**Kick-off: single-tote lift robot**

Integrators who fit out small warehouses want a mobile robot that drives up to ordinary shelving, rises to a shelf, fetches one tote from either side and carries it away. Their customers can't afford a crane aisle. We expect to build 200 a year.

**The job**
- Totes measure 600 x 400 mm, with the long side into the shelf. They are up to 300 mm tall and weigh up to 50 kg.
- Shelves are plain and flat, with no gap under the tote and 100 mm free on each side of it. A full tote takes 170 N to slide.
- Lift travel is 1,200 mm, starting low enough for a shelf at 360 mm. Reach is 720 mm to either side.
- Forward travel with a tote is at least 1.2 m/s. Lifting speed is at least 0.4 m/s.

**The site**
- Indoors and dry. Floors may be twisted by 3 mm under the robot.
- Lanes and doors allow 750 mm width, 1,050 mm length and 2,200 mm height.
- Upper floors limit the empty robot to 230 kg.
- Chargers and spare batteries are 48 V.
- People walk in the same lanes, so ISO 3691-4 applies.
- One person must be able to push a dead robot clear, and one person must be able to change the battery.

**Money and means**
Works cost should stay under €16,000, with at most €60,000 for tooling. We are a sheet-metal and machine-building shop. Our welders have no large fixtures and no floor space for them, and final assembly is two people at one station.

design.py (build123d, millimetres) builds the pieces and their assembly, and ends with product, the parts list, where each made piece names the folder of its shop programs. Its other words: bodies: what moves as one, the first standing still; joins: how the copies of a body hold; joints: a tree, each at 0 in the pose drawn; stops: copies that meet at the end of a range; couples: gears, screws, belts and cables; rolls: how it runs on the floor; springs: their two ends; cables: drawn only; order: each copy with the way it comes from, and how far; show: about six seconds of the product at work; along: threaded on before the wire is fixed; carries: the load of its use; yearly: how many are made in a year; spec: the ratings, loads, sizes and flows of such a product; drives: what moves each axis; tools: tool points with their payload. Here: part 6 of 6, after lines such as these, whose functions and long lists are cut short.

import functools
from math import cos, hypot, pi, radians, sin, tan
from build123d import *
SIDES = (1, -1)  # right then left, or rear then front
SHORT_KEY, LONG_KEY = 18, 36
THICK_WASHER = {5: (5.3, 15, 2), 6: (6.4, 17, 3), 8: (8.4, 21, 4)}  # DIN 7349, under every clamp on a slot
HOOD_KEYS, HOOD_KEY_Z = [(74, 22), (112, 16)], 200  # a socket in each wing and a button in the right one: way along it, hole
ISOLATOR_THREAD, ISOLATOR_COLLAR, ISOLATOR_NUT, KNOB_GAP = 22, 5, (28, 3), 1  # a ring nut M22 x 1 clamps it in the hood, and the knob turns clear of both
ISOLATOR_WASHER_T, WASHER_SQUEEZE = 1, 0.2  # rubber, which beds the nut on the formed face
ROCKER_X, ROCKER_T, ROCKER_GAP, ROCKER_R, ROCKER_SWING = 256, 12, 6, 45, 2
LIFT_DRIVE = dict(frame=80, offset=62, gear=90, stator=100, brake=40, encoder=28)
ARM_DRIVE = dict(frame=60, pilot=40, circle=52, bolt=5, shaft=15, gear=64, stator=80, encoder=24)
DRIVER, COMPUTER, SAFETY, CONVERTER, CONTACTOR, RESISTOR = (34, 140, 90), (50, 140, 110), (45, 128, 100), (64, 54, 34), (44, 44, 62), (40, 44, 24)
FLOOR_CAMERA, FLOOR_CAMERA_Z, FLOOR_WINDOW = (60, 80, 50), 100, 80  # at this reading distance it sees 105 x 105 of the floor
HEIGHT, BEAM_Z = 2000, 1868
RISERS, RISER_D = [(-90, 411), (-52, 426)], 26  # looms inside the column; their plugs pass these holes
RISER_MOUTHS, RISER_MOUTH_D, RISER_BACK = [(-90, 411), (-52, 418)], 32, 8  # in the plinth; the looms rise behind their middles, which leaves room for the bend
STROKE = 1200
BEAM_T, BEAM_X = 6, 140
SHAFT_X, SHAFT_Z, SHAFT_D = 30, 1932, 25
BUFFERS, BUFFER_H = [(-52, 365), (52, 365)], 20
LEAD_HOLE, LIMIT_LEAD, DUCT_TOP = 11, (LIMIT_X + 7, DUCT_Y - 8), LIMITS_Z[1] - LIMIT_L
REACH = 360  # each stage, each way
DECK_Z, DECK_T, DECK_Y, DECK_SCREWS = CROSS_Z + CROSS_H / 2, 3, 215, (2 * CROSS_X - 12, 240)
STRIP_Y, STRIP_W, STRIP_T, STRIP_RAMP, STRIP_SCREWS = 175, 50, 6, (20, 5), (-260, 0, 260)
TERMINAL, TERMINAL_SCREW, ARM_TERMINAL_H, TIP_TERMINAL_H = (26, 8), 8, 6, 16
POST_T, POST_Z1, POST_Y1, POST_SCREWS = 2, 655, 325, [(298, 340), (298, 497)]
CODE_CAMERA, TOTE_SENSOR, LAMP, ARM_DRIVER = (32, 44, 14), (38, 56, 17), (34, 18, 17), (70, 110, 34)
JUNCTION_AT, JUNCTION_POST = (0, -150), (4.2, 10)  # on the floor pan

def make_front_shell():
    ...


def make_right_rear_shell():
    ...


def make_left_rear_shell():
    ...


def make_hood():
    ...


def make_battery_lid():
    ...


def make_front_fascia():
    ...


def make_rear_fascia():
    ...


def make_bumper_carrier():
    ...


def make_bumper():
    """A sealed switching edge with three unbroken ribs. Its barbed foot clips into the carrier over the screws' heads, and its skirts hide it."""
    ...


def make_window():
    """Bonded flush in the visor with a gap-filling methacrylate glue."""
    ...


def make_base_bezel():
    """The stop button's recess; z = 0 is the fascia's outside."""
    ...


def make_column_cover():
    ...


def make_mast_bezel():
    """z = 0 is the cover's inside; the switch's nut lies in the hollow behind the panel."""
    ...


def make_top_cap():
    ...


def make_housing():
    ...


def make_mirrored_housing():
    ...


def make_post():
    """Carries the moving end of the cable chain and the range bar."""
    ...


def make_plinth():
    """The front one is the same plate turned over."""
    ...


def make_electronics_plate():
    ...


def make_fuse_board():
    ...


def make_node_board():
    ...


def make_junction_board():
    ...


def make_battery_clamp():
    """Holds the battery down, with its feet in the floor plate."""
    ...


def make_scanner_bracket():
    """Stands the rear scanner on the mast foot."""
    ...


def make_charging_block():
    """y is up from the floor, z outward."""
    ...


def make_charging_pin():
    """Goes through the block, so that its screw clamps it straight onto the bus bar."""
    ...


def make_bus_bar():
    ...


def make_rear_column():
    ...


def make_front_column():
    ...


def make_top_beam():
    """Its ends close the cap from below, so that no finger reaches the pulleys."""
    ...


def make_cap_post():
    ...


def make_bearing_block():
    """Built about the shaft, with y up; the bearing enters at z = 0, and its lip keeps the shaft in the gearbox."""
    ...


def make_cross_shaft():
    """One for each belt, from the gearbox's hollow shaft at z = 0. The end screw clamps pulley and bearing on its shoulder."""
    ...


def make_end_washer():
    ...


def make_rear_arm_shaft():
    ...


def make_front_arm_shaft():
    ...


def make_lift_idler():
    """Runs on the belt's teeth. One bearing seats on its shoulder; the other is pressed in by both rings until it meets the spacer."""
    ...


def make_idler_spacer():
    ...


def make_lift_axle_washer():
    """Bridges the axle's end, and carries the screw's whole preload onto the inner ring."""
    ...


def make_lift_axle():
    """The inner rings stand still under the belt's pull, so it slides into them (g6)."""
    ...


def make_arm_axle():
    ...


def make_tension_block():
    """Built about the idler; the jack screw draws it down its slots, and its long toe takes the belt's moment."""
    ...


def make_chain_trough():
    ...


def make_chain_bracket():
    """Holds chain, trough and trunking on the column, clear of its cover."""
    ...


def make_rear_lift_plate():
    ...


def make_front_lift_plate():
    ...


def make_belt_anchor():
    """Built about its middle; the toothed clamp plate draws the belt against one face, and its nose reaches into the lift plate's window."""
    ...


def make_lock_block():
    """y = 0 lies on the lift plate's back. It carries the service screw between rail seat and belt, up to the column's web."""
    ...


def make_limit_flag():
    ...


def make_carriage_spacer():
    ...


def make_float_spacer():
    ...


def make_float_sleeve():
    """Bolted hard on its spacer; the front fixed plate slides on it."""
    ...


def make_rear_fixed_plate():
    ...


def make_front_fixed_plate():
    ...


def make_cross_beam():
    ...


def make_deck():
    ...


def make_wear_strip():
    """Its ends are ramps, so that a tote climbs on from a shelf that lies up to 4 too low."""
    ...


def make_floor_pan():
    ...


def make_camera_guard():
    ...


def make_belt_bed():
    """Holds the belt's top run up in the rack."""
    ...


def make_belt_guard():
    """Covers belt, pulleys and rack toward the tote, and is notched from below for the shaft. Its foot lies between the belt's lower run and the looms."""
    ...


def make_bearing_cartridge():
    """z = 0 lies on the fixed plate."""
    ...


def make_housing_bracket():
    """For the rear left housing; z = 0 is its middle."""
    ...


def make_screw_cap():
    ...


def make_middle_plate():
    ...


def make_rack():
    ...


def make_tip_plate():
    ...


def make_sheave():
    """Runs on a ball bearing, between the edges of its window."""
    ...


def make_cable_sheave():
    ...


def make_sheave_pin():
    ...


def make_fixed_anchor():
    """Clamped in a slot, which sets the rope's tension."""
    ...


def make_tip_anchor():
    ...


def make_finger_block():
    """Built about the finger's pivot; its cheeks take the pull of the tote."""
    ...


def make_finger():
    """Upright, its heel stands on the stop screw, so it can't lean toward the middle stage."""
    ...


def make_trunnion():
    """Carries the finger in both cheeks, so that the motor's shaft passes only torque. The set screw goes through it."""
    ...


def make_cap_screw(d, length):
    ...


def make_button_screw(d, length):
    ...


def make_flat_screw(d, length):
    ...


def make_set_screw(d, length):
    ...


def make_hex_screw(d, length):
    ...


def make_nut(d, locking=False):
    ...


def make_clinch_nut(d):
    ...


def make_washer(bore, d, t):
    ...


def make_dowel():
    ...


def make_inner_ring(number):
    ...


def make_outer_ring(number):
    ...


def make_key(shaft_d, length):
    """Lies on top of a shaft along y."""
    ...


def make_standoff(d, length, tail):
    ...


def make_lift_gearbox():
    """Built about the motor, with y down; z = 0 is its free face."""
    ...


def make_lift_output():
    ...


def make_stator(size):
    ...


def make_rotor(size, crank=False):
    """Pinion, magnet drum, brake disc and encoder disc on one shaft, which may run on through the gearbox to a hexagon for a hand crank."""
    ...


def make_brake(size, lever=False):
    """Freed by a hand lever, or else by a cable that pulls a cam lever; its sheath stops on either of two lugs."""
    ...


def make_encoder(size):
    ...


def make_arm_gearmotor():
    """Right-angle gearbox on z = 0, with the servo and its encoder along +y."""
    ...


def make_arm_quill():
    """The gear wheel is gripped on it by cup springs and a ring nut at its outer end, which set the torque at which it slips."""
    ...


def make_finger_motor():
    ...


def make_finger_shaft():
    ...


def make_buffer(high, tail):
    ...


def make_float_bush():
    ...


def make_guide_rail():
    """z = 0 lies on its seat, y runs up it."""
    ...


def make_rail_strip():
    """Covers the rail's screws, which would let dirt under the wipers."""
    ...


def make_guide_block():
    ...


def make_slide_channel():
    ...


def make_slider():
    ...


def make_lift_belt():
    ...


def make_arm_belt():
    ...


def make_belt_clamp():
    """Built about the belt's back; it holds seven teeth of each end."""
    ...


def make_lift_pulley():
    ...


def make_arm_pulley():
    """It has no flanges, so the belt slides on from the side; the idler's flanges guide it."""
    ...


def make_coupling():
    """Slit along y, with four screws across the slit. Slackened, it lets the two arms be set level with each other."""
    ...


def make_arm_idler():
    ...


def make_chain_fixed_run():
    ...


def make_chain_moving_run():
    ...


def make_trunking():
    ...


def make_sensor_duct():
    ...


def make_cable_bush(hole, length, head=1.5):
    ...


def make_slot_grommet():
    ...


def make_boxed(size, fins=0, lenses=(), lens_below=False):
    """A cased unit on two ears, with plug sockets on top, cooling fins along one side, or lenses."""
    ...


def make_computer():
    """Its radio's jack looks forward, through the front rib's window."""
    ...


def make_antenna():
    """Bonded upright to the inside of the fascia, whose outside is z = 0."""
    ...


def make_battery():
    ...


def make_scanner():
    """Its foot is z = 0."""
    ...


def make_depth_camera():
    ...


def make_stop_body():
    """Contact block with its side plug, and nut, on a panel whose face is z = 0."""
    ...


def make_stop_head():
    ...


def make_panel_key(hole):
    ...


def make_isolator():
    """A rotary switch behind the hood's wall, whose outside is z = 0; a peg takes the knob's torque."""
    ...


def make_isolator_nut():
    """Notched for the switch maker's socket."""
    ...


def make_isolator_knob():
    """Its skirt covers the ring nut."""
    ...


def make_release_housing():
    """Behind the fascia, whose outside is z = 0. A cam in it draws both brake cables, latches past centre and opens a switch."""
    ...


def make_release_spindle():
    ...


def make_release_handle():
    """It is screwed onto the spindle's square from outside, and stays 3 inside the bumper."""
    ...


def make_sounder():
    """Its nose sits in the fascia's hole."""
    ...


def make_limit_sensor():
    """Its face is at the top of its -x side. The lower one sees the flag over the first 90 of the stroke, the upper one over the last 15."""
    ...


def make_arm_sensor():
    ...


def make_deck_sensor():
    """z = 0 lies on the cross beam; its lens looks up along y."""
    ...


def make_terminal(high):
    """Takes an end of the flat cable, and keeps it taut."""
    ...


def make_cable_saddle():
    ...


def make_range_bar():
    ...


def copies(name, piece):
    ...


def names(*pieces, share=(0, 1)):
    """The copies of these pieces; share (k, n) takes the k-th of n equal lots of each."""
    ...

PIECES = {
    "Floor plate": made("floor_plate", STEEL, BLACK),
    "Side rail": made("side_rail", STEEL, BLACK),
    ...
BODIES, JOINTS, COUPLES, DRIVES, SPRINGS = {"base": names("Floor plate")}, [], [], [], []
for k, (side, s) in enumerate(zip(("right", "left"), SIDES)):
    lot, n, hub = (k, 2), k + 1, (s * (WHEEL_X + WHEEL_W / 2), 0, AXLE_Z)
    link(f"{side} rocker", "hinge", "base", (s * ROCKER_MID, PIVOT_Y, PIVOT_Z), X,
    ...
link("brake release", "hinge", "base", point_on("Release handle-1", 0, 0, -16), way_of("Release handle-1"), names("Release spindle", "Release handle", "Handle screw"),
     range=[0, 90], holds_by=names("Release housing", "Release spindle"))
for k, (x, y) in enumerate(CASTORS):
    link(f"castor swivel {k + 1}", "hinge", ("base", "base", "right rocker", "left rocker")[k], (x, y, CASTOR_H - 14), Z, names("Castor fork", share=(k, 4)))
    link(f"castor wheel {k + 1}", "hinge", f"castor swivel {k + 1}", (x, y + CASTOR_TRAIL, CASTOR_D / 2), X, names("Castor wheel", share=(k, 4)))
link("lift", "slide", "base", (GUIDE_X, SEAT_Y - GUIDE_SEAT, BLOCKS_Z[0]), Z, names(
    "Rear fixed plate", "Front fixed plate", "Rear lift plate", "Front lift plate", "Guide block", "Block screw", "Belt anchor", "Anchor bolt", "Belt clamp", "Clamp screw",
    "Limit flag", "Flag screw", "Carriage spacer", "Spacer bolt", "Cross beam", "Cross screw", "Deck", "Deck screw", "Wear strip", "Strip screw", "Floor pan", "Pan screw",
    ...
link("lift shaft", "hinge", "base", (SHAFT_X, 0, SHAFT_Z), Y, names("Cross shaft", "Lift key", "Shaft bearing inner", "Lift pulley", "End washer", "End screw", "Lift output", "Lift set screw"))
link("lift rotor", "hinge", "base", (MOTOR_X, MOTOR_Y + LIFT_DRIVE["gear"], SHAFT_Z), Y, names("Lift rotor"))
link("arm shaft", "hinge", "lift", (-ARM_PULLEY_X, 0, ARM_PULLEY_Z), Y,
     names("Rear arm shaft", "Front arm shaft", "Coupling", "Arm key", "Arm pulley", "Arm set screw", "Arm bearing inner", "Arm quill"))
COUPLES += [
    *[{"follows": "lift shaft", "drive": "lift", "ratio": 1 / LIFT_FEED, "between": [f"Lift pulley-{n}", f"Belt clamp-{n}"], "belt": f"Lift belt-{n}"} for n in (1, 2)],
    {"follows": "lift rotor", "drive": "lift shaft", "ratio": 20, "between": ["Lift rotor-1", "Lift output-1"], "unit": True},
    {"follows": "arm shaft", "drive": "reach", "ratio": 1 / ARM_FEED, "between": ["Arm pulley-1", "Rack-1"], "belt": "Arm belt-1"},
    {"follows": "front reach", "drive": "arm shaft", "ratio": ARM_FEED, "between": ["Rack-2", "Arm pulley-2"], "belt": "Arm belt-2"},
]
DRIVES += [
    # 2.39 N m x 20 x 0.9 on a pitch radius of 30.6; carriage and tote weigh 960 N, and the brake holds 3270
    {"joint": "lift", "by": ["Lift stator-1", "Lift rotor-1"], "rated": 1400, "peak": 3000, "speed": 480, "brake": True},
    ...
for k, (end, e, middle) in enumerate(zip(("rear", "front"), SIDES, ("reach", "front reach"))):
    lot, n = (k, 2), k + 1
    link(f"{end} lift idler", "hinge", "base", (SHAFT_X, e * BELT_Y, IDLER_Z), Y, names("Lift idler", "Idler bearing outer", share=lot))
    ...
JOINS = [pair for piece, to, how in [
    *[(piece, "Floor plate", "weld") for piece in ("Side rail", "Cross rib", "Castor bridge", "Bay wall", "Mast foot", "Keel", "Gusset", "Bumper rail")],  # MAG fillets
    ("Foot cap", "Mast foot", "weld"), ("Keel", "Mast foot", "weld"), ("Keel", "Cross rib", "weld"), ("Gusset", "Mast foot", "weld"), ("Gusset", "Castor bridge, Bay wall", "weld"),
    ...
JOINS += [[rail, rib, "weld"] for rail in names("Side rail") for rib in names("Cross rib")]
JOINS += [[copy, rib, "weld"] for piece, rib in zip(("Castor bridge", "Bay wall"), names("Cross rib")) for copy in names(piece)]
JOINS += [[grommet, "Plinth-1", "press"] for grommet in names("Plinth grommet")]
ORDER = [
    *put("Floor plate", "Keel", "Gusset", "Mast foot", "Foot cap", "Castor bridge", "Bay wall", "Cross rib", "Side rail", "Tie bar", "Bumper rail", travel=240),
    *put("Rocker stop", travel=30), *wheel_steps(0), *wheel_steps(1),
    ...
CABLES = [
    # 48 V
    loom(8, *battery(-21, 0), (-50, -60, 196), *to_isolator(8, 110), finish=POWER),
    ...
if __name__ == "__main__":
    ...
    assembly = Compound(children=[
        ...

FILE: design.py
        *copies("Plate standoff", make_standoff(5, 8, 5)),  # Plate standoff
        *copies("Electronics plate", make_electronics_plate()),  # Electronics plate
        *copies("Plate screw", make_button_screw(5, 10)),  # Plate screw
        *copies("Servo driver", make_boxed(DRIVER, 12)),  # Servo driver
        *copies("Computer", make_computer()),  # Computer
        *copies("Safety controller", make_boxed(SAFETY)),  # Safety controller
        *copies("Converter", make_boxed(CONVERTER, 5)),  # Converter
        *copies("Contactor", make_boxed(CONTACTOR)),  # Contactor
        *copies("Braking resistor", make_boxed(RESISTOR, 4)),  # Braking resistor
        *copies("Floor camera standoff", make_standoff(4, 70, 5)),  # Floor camera standoff
        *copies("Floor camera", make_boxed(FLOOR_CAMERA, lenses=[(0, 50)], lens_below=True)),  # Floor camera
        *copies("Unit screw", make_button_screw(4, 6)),  # Unit screw
        *copies("Board standoff", make_standoff(3, 10, 4)),  # Board standoff
        *copies("Fuse board", make_fuse_board()),  # Fuse board
        *copies("Node board", make_node_board()),  # Node board
        *copies("Board screw", make_button_screw(3, 6)),  # Board screw
        *copies("Battery", make_battery()),  # Battery
        *copies("Clamp standoff", make_standoff(5, 15, 5)),  # Clamp standoff
        *copies("Battery clamp", make_battery_clamp()),  # Battery clamp
        *copies("Hold-down screw", make_button_screw(5, 10)),  # Hold-down screw
        *copies("Camera standoff", make_standoff(4, 35, 5)),  # Camera standoff
        *copies("Depth camera", make_depth_camera()),  # Depth camera
        *copies("Camera screw", make_button_screw(4, 8)),  # Camera screw
        *copies("Front fascia", make_front_fascia()),  # Front fascia
        *copies("Rear fascia", make_rear_fascia()),  # Rear fascia
        *copies("Skirt screw", make_button_screw(4, 8)),  # Skirt screw
        *copies("Bumper carrier", make_bumper_carrier()),  # Bumper carrier
        *copies("Bumper", make_bumper()),  # Bumper
        *copies("Bumper screw", make_button_screw(4, 10)),  # Bumper screw
        *copies("Base bezel", make_base_bezel()),  # Base bezel
        *copies("Mast bezel", make_mast_bezel()),  # Mast bezel
        *copies("Stop contacts", make_stop_body()),  # Stop contacts
        *copies("Stop button", make_stop_head()),  # Stop button
        *copies("Sounder", make_sounder()),  # Sounder
        *copies("Antenna", make_antenna()),  # Antenna
        *copies("Charging block", make_charging_block()),  # Charging block
        *copies("Charging block screw", make_flat_screw(5, 20)),  # Charging block screw
        *copies("Charging pin", make_charging_pin()),  # Charging pin
        *copies("Bus bar", make_bus_bar()),  # Bus bar
        *copies("Pin screw", make_button_screw(5, 10)),  # Pin screw
        *copies("Front shell", make_front_shell()),  # Front shell
        *copies("Right rear shell", make_right_rear_shell()),  # Right rear shell
        *copies("Left rear shell", make_left_rear_shell()),  # Left rear shell
        *copies("Window", make_window()),  # Window
        *copies("Shell screw", make_button_screw(5, 8)),  # Shell screw
        *copies("Hood standoff", make_standoff(5, 45, 8)),  # Hood standoff
        *copies("Lid standoff", make_standoff(5, 30, 8)),  # Lid standoff
        *copies("Hood", make_hood()),  # Hood
        *copies("Battery lid", make_battery_lid()),  # Battery lid
        *copies("Hood screw", make_button_screw(5, 10)),  # Hood screw
        *copies("Service socket", make_panel_key(HOOD_KEYS[0][1])),  # Service socket
        *copies("Power button", make_panel_key(HOOD_KEYS[1][1])),  # Power button
        *copies("Charge socket", make_panel_key(HOOD_KEYS[0][1])),  # Charge socket

        *copies("Release housing", make_release_housing()),  # Release housing
        *copies("Release spindle", make_release_spindle()),  # Release spindle
        *copies("Release handle", make_release_handle()),  # Release handle
        *copies("Handle screw", make_button_screw(4, 10)),  # Handle screw
        *copies("Release screw", make_button_screw(4, 10)),  # Release screw
        *copies("Isolator", make_isolator()),  # Isolator
        *copies("Isolator washer", make_washer(ISOLATOR_THREAD + 0.2, ISOLATOR_NUT[0], ISOLATOR_WASHER_T)),  # Isolator washer
        *copies("Isolator nut", make_isolator_nut()),  # Isolator nut
        *copies("Isolator knob", make_isolator_knob()),  # Isolator knob
        *copies("Foot dowel", make_dowel()),  # Foot dowel
        *copies("Plinth", make_plinth()),  # Plinth
        *copies("Plinth screw", make_button_screw(5, 10)),  # Plinth screw
        *copies("Foot bolt", make_cap_screw(10, 25)),  # Foot bolt
        *copies("Scanner", make_scanner()),  # Scanner
        *copies("Scanner screw", make_cap_screw(4, 20)),  # Scanner screw
        *copies("Scanner bracket", make_scanner_bracket()),  # Scanner bracket
        *copies("Scanner foot screw", make_button_screw(4, 10)),  # Scanner foot screw
        *copies("Scanner bracket screw", make_button_screw(4, 8)),  # Scanner bracket screw
        *copies("Rear column", make_rear_column()),  # Rear column
        *copies("Front column", make_front_column()),  # Front column
        *copies("Column bolt", make_button_screw(8, 30)),  # Column bolt
        *copies("Guide rail", make_guide_rail()),  # Guide rail
        *copies("Guide block", make_guide_block()),  # Guide block
        *copies("Rail screw", make_cap_screw(5, 16)),  # Rail screw
        *copies("Rail strip", make_rail_strip()),  # Rail strip
        *copies("Top beam", make_top_beam()),  # Top beam
        *copies("Beam bolt", make_cap_screw(8, 25)),  # Beam bolt
        *copies("Service screw", make_hex_screw(10, 90)),  # Service screw
        *copies("Cable saddle", make_cable_saddle()),  # Cable saddle
        *copies("Saddle screw", make_cap_screw(4, 12)),  # Saddle screw
        *copies("Buffer", make_buffer(BUFFER_H, BEAM_T)),  # Buffer
        *copies("Cross shaft", make_cross_shaft()),  # Cross shaft
        *copies("Lift key", make_key(SHAFT_D, LONG_KEY)),  # Lift key
        *copies("Bearing block", make_bearing_block()),  # Bearing block
        *copies("Shaft bearing inner", make_inner_ring(6205)),  # Shaft bearing inner
        *copies("Shaft bearing outer", make_outer_ring(6205)),  # Shaft bearing outer
        *copies("Block bolt", make_cap_screw(6, 20)),  # Block bolt
        *copies("Lift pulley", make_lift_pulley()),  # Lift pulley
        *copies("End washer", make_end_washer()),  # End washer
        *copies("End screw", make_flat_screw(5, 16)),  # End screw
        *copies("Lift gearbox", make_lift_gearbox()),  # Lift gearbox
        *copies("Lift output", make_lift_output()),  # Lift output
        *copies("Lift set screw", make_set_screw(6, 8)),  # Lift set screw
        *copies("Lift stator", make_stator(LIFT_DRIVE)),  # Lift stator
        *copies("Lift rotor", make_rotor(LIFT_DRIVE, crank=True)),  # Lift rotor
        *copies("Lift brake", make_brake(LIFT_DRIVE, lever=True)),  # Lift brake
        *copies("Lift encoder", make_encoder(LIFT_DRIVE)),  # Lift encoder
        *copies("Motor foot screw", make_cap_screw(6, 16)),  # Motor foot screw
        *copies("Tension block", make_tension_block()),  # Tension block
        *copies("Tension washer", make_washer(*THICK_WASHER[6])),  # Tension washer
        *copies("Tension screw", make_cap_screw(6, 25)),  # Tension screw
        *copies("Tension nut", make_clinch_nut(6)),  # Tension nut
        *copies("Jack screw", make_button_screw(6, 45)),  # Jack screw
        *copies("Lift axle", make_lift_axle()),  # Lift axle
        *copies("Idler bearing inner", make_inner_ring(6004)),  # Idler bearing inner
        *copies("Idler bearing outer", make_outer_ring(6004)),  # Idler bearing outer
        *copies("Lift idler", make_lift_idler()),  # Lift idler
        *copies("Idler spacer", make_idler_spacer()),  # Idler spacer
        *copies("Lift axle washer", make_lift_axle_washer()),  # Lift axle washer
        *copies("Lift axle screw", make_button_screw(8, 55)),  # Lift axle screw
        *copies("Lift belt", make_lift_belt()),  # Lift belt
        *copies("Limit sensor", make_limit_sensor()),  # Limit sensor
        *copies("Limit screw", make_cap_screw(3, 30)),  # Limit screw
        *copies("Cover standoff", make_standoff(5, 40, 5)),  # Cover standoff
        *copies("Column cover", make_column_cover()),  # Column cover
        *copies("Cover screw", make_button_screw(5, 10)),  # Cover screw
        *copies("Trunking", make_trunking()),  # Trunking
        *copies("Sensor duct", make_sensor_duct()),  # Sensor duct
        *copies("Loom grommet", make_cable_bush(RISER_D, BEAM_T)),  # Loom grommet
        *copies("Plinth grommet", make_cable_bush(RISER_MOUTH_D, BEAM_T)),  # Plinth grommet
        *copies("Slot grommet", make_slot_grommet()),  # Slot grommet
        *copies("Lead grommet", make_cable_bush(LEAD_HOLE, BEAM_T)),  # Lead grommet
        *copies("Post grommet", make_cable_bush(LEAD_HOLE, POST_T)),  # Post grommet
        *copies("Chain bracket", make_chain_bracket()),  # Chain bracket
        *copies("Chain bracket screw", make_button_screw(5, 10)),  # Chain bracket screw
        *copies("Chain trough", make_chain_trough()),  # Chain trough
        *copies("Trough screw", make_button_screw(5, 10)),  # Trough screw
        *copies("Chain fixed run", make_chain_fixed_run()),  # Chain fixed run
        *copies("Chain moving run", make_chain_moving_run()),  # Chain moving run
        *copies("Chain top screw", make_flat_screw(3, 8)),  # Chain top screw
        *copies("Chain screw", make_button_screw(4, 6)),  # Chain screw
        *copies("Top cap", make_top_cap()),  # Top cap
        *copies("Cap post", make_cap_post()),  # Cap post
        *copies("Cap screw", make_button_screw(5, 16)),  # Cap screw
        *copies("Rear lift plate", make_rear_lift_plate()),  # Rear lift plate
        *copies("Front lift plate", make_front_lift_plate()),  # Front lift plate
        *copies("Block screw", make_cap_screw(5, 20)),  # Block screw
        *copies("Belt anchor", make_belt_anchor()),  # Belt anchor
        *copies("Level washer", make_washer(*THICK_WASHER[6])),  # Level washer
        *copies("Anchor bolt", make_cap_screw(6, 35)),  # Anchor bolt
        *copies("Level screw", make_hex_screw(6, 35)),  # Level screw
        *copies("Level nut", make_nut(6)),  # Level nut
        *copies("Lock block", make_lock_block()),  # Lock block
        *copies("Lock bolt", make_cap_screw(6, 35)),  # Lock bolt
        *copies("Belt clamp", make_belt_clamp()),  # Belt clamp
        *copies("Clamp screw", make_cap_screw(4, 25)),  # Clamp screw
        *copies("Limit flag", make_limit_flag()),  # Limit flag
        *copies("Flag screw", make_cap_screw(5, 20)),  # Flag screw
        *copies("Carriage spacer", make_carriage_spacer()),  # Carriage spacer
        *copies("Spacer bolt", make_cap_screw(8, 90)),  # Spacer bolt
        *copies("Float spacer", make_float_spacer()),  # Float spacer
        *copies("Float bush", make_float_bush()),  # Float bush
        *copies("Float sleeve", make_float_sleeve()),  # Float sleeve
        *copies("Float bolt", make_cap_screw(8, 100)),  # Float bolt
        *copies("Rear fixed plate", make_rear_fixed_plate()),  # Rear fixed plate
        *copies("Front fixed plate", make_front_fixed_plate()),  # Front fixed plate
        *copies("Cross beam", make_cross_beam()),  # Cross beam
        *copies("Cross screw", make_cap_screw(6, 20)),  # Cross screw
        *copies("Deck", make_deck()),  # Deck
        *copies("Deck screw", make_button_screw(4, 8)),  # Deck screw
        *copies("Wear strip", make_wear_strip()),  # Wear strip
        *copies("Strip screw", make_flat_screw(3, 10)),  # Strip screw
        *copies("Floor pan", make_floor_pan()),  # Floor pan
        *copies("Pan screw", make_button_screw(4, 10)),  # Pan screw
        *copies("Junction standoff", make_washer(3, *JUNCTION_POST)),  # Junction standoff
        *copies("Junction board", make_junction_board()),  # Junction board
        *copies("Code camera", make_boxed(CODE_CAMERA, lenses=[(0, 16)])),  # Code camera
        *copies("Tote sensor", make_boxed(TOTE_SENSOR, lenses=[(-14, 14), (14, 14)])),  # Tote sensor
        *copies("Camera light", make_boxed(LAMP)),  # Camera light
        *copies("Sensor screw", make_button_screw(4, 6)),  # Sensor screw
        *copies("Deck sensor", make_deck_sensor()),  # Deck sensor
        *copies("Deck sensor screw", make_cap_screw(3, 20)),  # Deck sensor screw
        *copies("Guard standoff", make_standoff(5, 15, 5)),  # Guard standoff
        *copies("Camera guard", make_camera_guard()),  # Camera guard
        *copies("Guard screw", make_button_screw(5, 10)),  # Guard screw
        *copies("Bearing cartridge", make_bearing_cartridge()),  # Bearing cartridge
        *copies("Arm bearing inner", make_inner_ring(6002)),  # Arm bearing inner
        *copies("Arm bearing outer", make_outer_ring(6002)),  # Arm bearing outer
        *copies("Gearmotor screw", make_flat_screw(5, 25)),  # Gearmotor screw
        *copies("Cartridge screw", make_flat_screw(5, 16)),  # Cartridge screw
        *copies("Arm gearmotor", make_arm_gearmotor()),  # Arm gearmotor
        *copies("Arm quill", make_arm_quill()),  # Arm quill
        *copies("Rear arm shaft", make_rear_arm_shaft()),  # Rear arm shaft
        *copies("Front arm shaft", make_front_arm_shaft()),  # Front arm shaft
        *copies("Coupling", make_coupling()),  # Coupling
        *copies("Arm key", make_key(ARM_DRIVE["shaft"], SHORT_KEY)),  # Arm key
        *copies("Arm pulley", make_arm_pulley()),  # Arm pulley
        *copies("Arm set screw", make_set_screw(5, 10)),  # Arm set screw
        *copies("Arm idler", make_arm_idler()),  # Arm idler
        *copies("Arm idler bearing inner", make_inner_ring(6002)),  # Arm idler bearing inner
        *copies("Arm idler bearing outer", make_outer_ring(6002)),  # Arm idler bearing outer
        *copies("Arm axle", make_arm_axle()),  # Arm axle
        *copies("Arm axle washer", make_washer(8.4, 20, 2)),  # Arm axle washer
        *copies("Arm axle screw", make_cap_screw(8, 70)),  # Arm axle screw
        *copies("Arm slot washer", make_washer(*THICK_WASHER[8])),  # Arm slot washer
        *copies("Arm axle nut", make_nut(8)),  # Arm axle nut
        *copies("Arm belt", make_arm_belt()),  # Arm belt
        *copies("Bed standoff", make_standoff(5, 30, 8)),  # Bed standoff
        *copies("Belt bed", make_belt_bed()),  # Belt bed
        *copies("Belt guard", make_belt_guard()),  # Belt guard
        *copies("Bed screw", make_button_screw(5, 30)),  # Bed screw
        *copies("Arm sensor", make_arm_sensor()),  # Arm sensor
        *copies("Home sensor", make_arm_sensor()),  # Home sensor
        *copies("Arm driver", make_boxed(ARM_DRIVER, 9)),  # Arm driver
        *copies("Driver screw", make_button_screw(4, 8)),  # Driver screw
        *copies("Fixed anchor", make_fixed_anchor()),  # Fixed anchor
        *copies("Fixed anchor screw", make_button_screw(5, 25)),  # Fixed anchor screw
        *copies("Anchor washer", make_washer(*THICK_WASHER[5])),  # Anchor washer
        *copies("Anchor nut", make_nut(5, locking=True)),  # Anchor nut
        *copies("Arm terminal", make_terminal(ARM_TERMINAL_H)),  # Arm terminal
        *copies("Arm terminal screw", make_flat_screw(3, 12)),  # Arm terminal screw
        *copies("Housing bracket", make_housing_bracket()),  # Housing bracket
        *copies("Bracket nut", make_clinch_nut(5)),  # Bracket nut
        *copies("Bracket screw", make_button_screw(5, 10)),  # Bracket screw
        *copies("Housing", make_housing()),  # Housing
        *copies("Mirrored housing", make_mirrored_housing()),  # Mirrored housing
        *copies("Screw cap", make_screw_cap()),  # Screw cap
        *copies("Housing screw", make_flat_screw(5, 10)),  # Housing screw
        *copies("Post", make_post()),  # Post
        *copies("Post nut", make_clinch_nut(4)),  # Post nut
        *copies("Post screw", make_button_screw(5, 8)),  # Post screw
        *copies("Range bar", make_range_bar()),  # Range bar
        *copies("Range bar screw", make_button_screw(4, 10)),  # Range bar screw
        *copies("Outer slide channel", make_slide_channel()),  # Outer slide channel
        *copies("Outer slider", make_slider()),  # Outer slider
        *copies("Inner slide channel", make_slide_channel()),  # Inner slide channel
        *copies("Inner slider", make_slider()),  # Inner slider
        *copies("Slider screw", make_cap_screw(5, 20)),  # Slider screw
        *copies("Channel screw", make_flat_screw(5, 10)),  # Channel screw
        *copies("Middle plate", make_middle_plate()),  # Middle plate
        *copies("Rack", make_rack()),  # Rack
        *copies("Rack screw", make_button_screw(4, 20)),  # Rack screw
        *copies("Sheave", make_sheave()),  # Sheave
        *copies("Sheave bearing inner", make_inner_ring(688)),  # Sheave bearing inner
        *copies("Sheave bearing outer", make_outer_ring(688)),  # Sheave bearing outer
        *copies("Cable sheave", make_cable_sheave()),  # Cable sheave
        *copies("Sheave pin", make_sheave_pin()),  # Sheave pin
        *copies("Sheave screw", make_cap_screw(3, 12)),  # Sheave screw
        *copies("Tip plate", make_tip_plate()),  # Tip plate
        *copies("Tip screw", make_flat_screw(5, 16)),  # Tip screw
        *copies("Tip anchor", make_tip_anchor()),  # Tip anchor
        *copies("Tip anchor screw", make_flat_screw(5, 20)),  # Tip anchor screw
        *copies("Tip terminal", make_terminal(TIP_TERMINAL_H)),  # Tip terminal
        *copies("Tip terminal screw", make_flat_screw(3, 20)),  # Tip terminal screw
        *copies("Finger block", make_finger_block()),  # Finger block
        *copies("Finger block screw", make_flat_screw(4, 16)),  # Finger block screw
        *copies("Cheek screw", make_flat_screw(3, 10)),  # Cheek screw
        *copies("Finger", make_finger()),  # Finger
        *copies("Trunnion", make_trunnion()),  # Trunnion
        *copies("Finger motor", make_finger_motor()),  # Finger motor
        *copies("Finger shaft", make_finger_shaft()),  # Finger shaft
        *copies("Finger motor screw", make_cap_screw(3, 10)),  # Finger motor screw
        *copies("Finger set screw", make_set_screw(4, 8)),  # Finger set screw
        *copies("Finger stop", make_set_screw(3, 8)),  # Finger stop
    ])

TOTE_WEIGHT, TOTE_DRAG, SLIDE_DRAG, FAR_FINGERS = 490, 170, 60, ("finger 1", "finger 4")
product = {
    "name": "Single-tote lift robot",
    "yearly": 200,
    "pieces": PIECES,
    "bodies": BODIES,
    "joins": JOINS,
    "joints": JOINTS,
    "couples": COUPLES,
    "drives": DRIVES,
    "springs": SPRINGS,
    "stops": [*[{"joint": f"{side} rocker", "at": e * ROCKER_SWING, "between": [f"Rocker-{n}", stop]}
                for n, side in ((1, "right"), (2, "left")) for e, stop in zip(SIDES, ("Cross rib-2", f"Rocker stop-{n}"))],
              *[{"joint": f"finger {n}", "at": 0, "between": [f"Finger-{n}", f"Finger stop-{n}"]} for n in (1, 2, 3, 4)]],
    "rolls": {"along": [0, -1, 0], "wheels": [["right wheel", "Tyre-1"], ["left wheel", "Tyre-2"], *[[f"castor wheel {n}", f"Castor wheel-{n}"] for n in (1, 2, 3, 4)]]},
    "tools": [{"on": "Deck-1", "at": [0, 0, DECK_Z + DECK_T + STRIP_T], "payload_kg": 50}],
    "carries": [{"on": names("Wear strip"), "newtons": TOTE_WEIGHT}],
    # 48 V, 24 Ah battery, switched on by the power button -> lockable isolator -> studs of the fuse board (10 mm2). The charge socket goes to the pack's own fused
    #   charge port, and wakes it when it is flat. Always fed: 7.5 A to the converter; 30 A through contactor 2 to the charging pins, which are dead until docked.
    # Drive rail, behind contactor 1, which closes once a relay and resistor have precharged it: 30 A to the lift (19 A, 41 for 2 s), 15 A to each wheel
    #   (10 A, 17 for 2 s), 10 A to the arms (5 A, 8 for 2 s; 1.5 mm2 in the chain). The precharge has a slow 0.4 A fuse of its own; an output of the safety
    #   controller feeds its relay's 24 V coil, and an input reads the relay's force-guided break contact.
    # 24 V, 10 A converter -> base node board, 8 A -> a 4 A fuse and a bus cable (24 V and CAN) each to the computer, the safety controller and, by the chain,
    #   the junction board. On each node board, sensors and loads have resettable 0.75 A fuses.
    # Servo drivers 1, 2 and 3 (20 A, 50 A peak): right wheel, left wheel and lift. Each has a motor cable with the brake pair, an encoder cable, and a control
    #   cable (24 V, CAN, safe torque off) from the safety controller. Driver 3 switches the braking resistor.
    # Safety controller: four stop buttons, two bumpers and two scanners in two channels. Any of them ramps the drives down, then takes the torque off all four
    #   drivers, cuts the fingers' 24 V, sets the brakes and drops contactor 1, whose mirror contact it reads.
    #   It also has inputs of its own for both wheel encoders, both lift limit sensors, both home sensors of the arms and the hand release's contact.
    #   Either limit sensor slows the lift to 50 mm/s toward its end; the lower one acts 90 before it, and a stop from full speed takes 82.
    # Junction board: the chain's stop cable brings safe torque off, which goes on to the arm driver, and the fingers' 24 V, fused 1 A for each arm.
    #   Its other four cores take the home sensors' outputs back. The bus goes on, fused, to the carriage board (2 A), the two tote sensors and the range bar (1 A each).
    # Arm driver (8 A, 20 A peak): bus from the carriage board, and one hybrid cable to motor and encoder.
    # Fingers (0.25 A each): four CAN nodes, each with its own driver and encoder, on a flat cable in each arm. The arms run only when all four report their angle.
    # Computer: floor camera, depth camera, battery data, service socket and, by a coaxial lead, the antenna. Base board: contactor 2 and sounder; its other plugs are spare.
    # Carriage board: the overtravel pair, two code cameras, two lights and three deck sensors: tote aboard, and overhang at each end, which bars lift and travel.
    # There is no fan: heat leaves by the floor plate and the top beam.
    # Every lead ends in a keyed plug or a ring lug and is tied to the frame; plugs, lugs and ties are left off
    "cables": CABLES,
    "order": ORDER,
    "show": [
        {"move": {"roll": 500}, "seconds": 1.2},
        {"move": {"lift": 700}, "seconds": 1.6},  # the wear strips stop 3 below the shelf to fetch, and 3 above it to store
        {"move": {"reach": REACH}, "seconds": 1.5},
        {"move": dict.fromkeys(FAR_FINGERS, 90), "seconds": 0.5},
        {"move": {"reach": 0}, "seconds": 1.5},  # shown empty; with a tote the pull takes about 5.5
        {"move": {"lift": 0, "finger 2": 90, "finger 3": 90}, "seconds": 1.6},
    ],
    "spec": {"size": [670, 950, HEIGHT], "grams": 180000, "volts": 48,
             "work": [{"drive": "lift", "by": "motor", "out": "lift", "travel": STROKE, "newtons": TOTE_WEIGHT, "rated": 1400},
                      {"drive": "reach", "by": "motor", "out": "reach", "travel": 2 * REACH, "newtons": 2 * TOTE_DRAG + SLIDE_DRAG, "rated": 410}],
             "loads": [{"on": f"Finger-{n}", "newtons": TOTE_DRAG / 2, "way": [1, 0, 0]} for n in (1, 4)]},
}
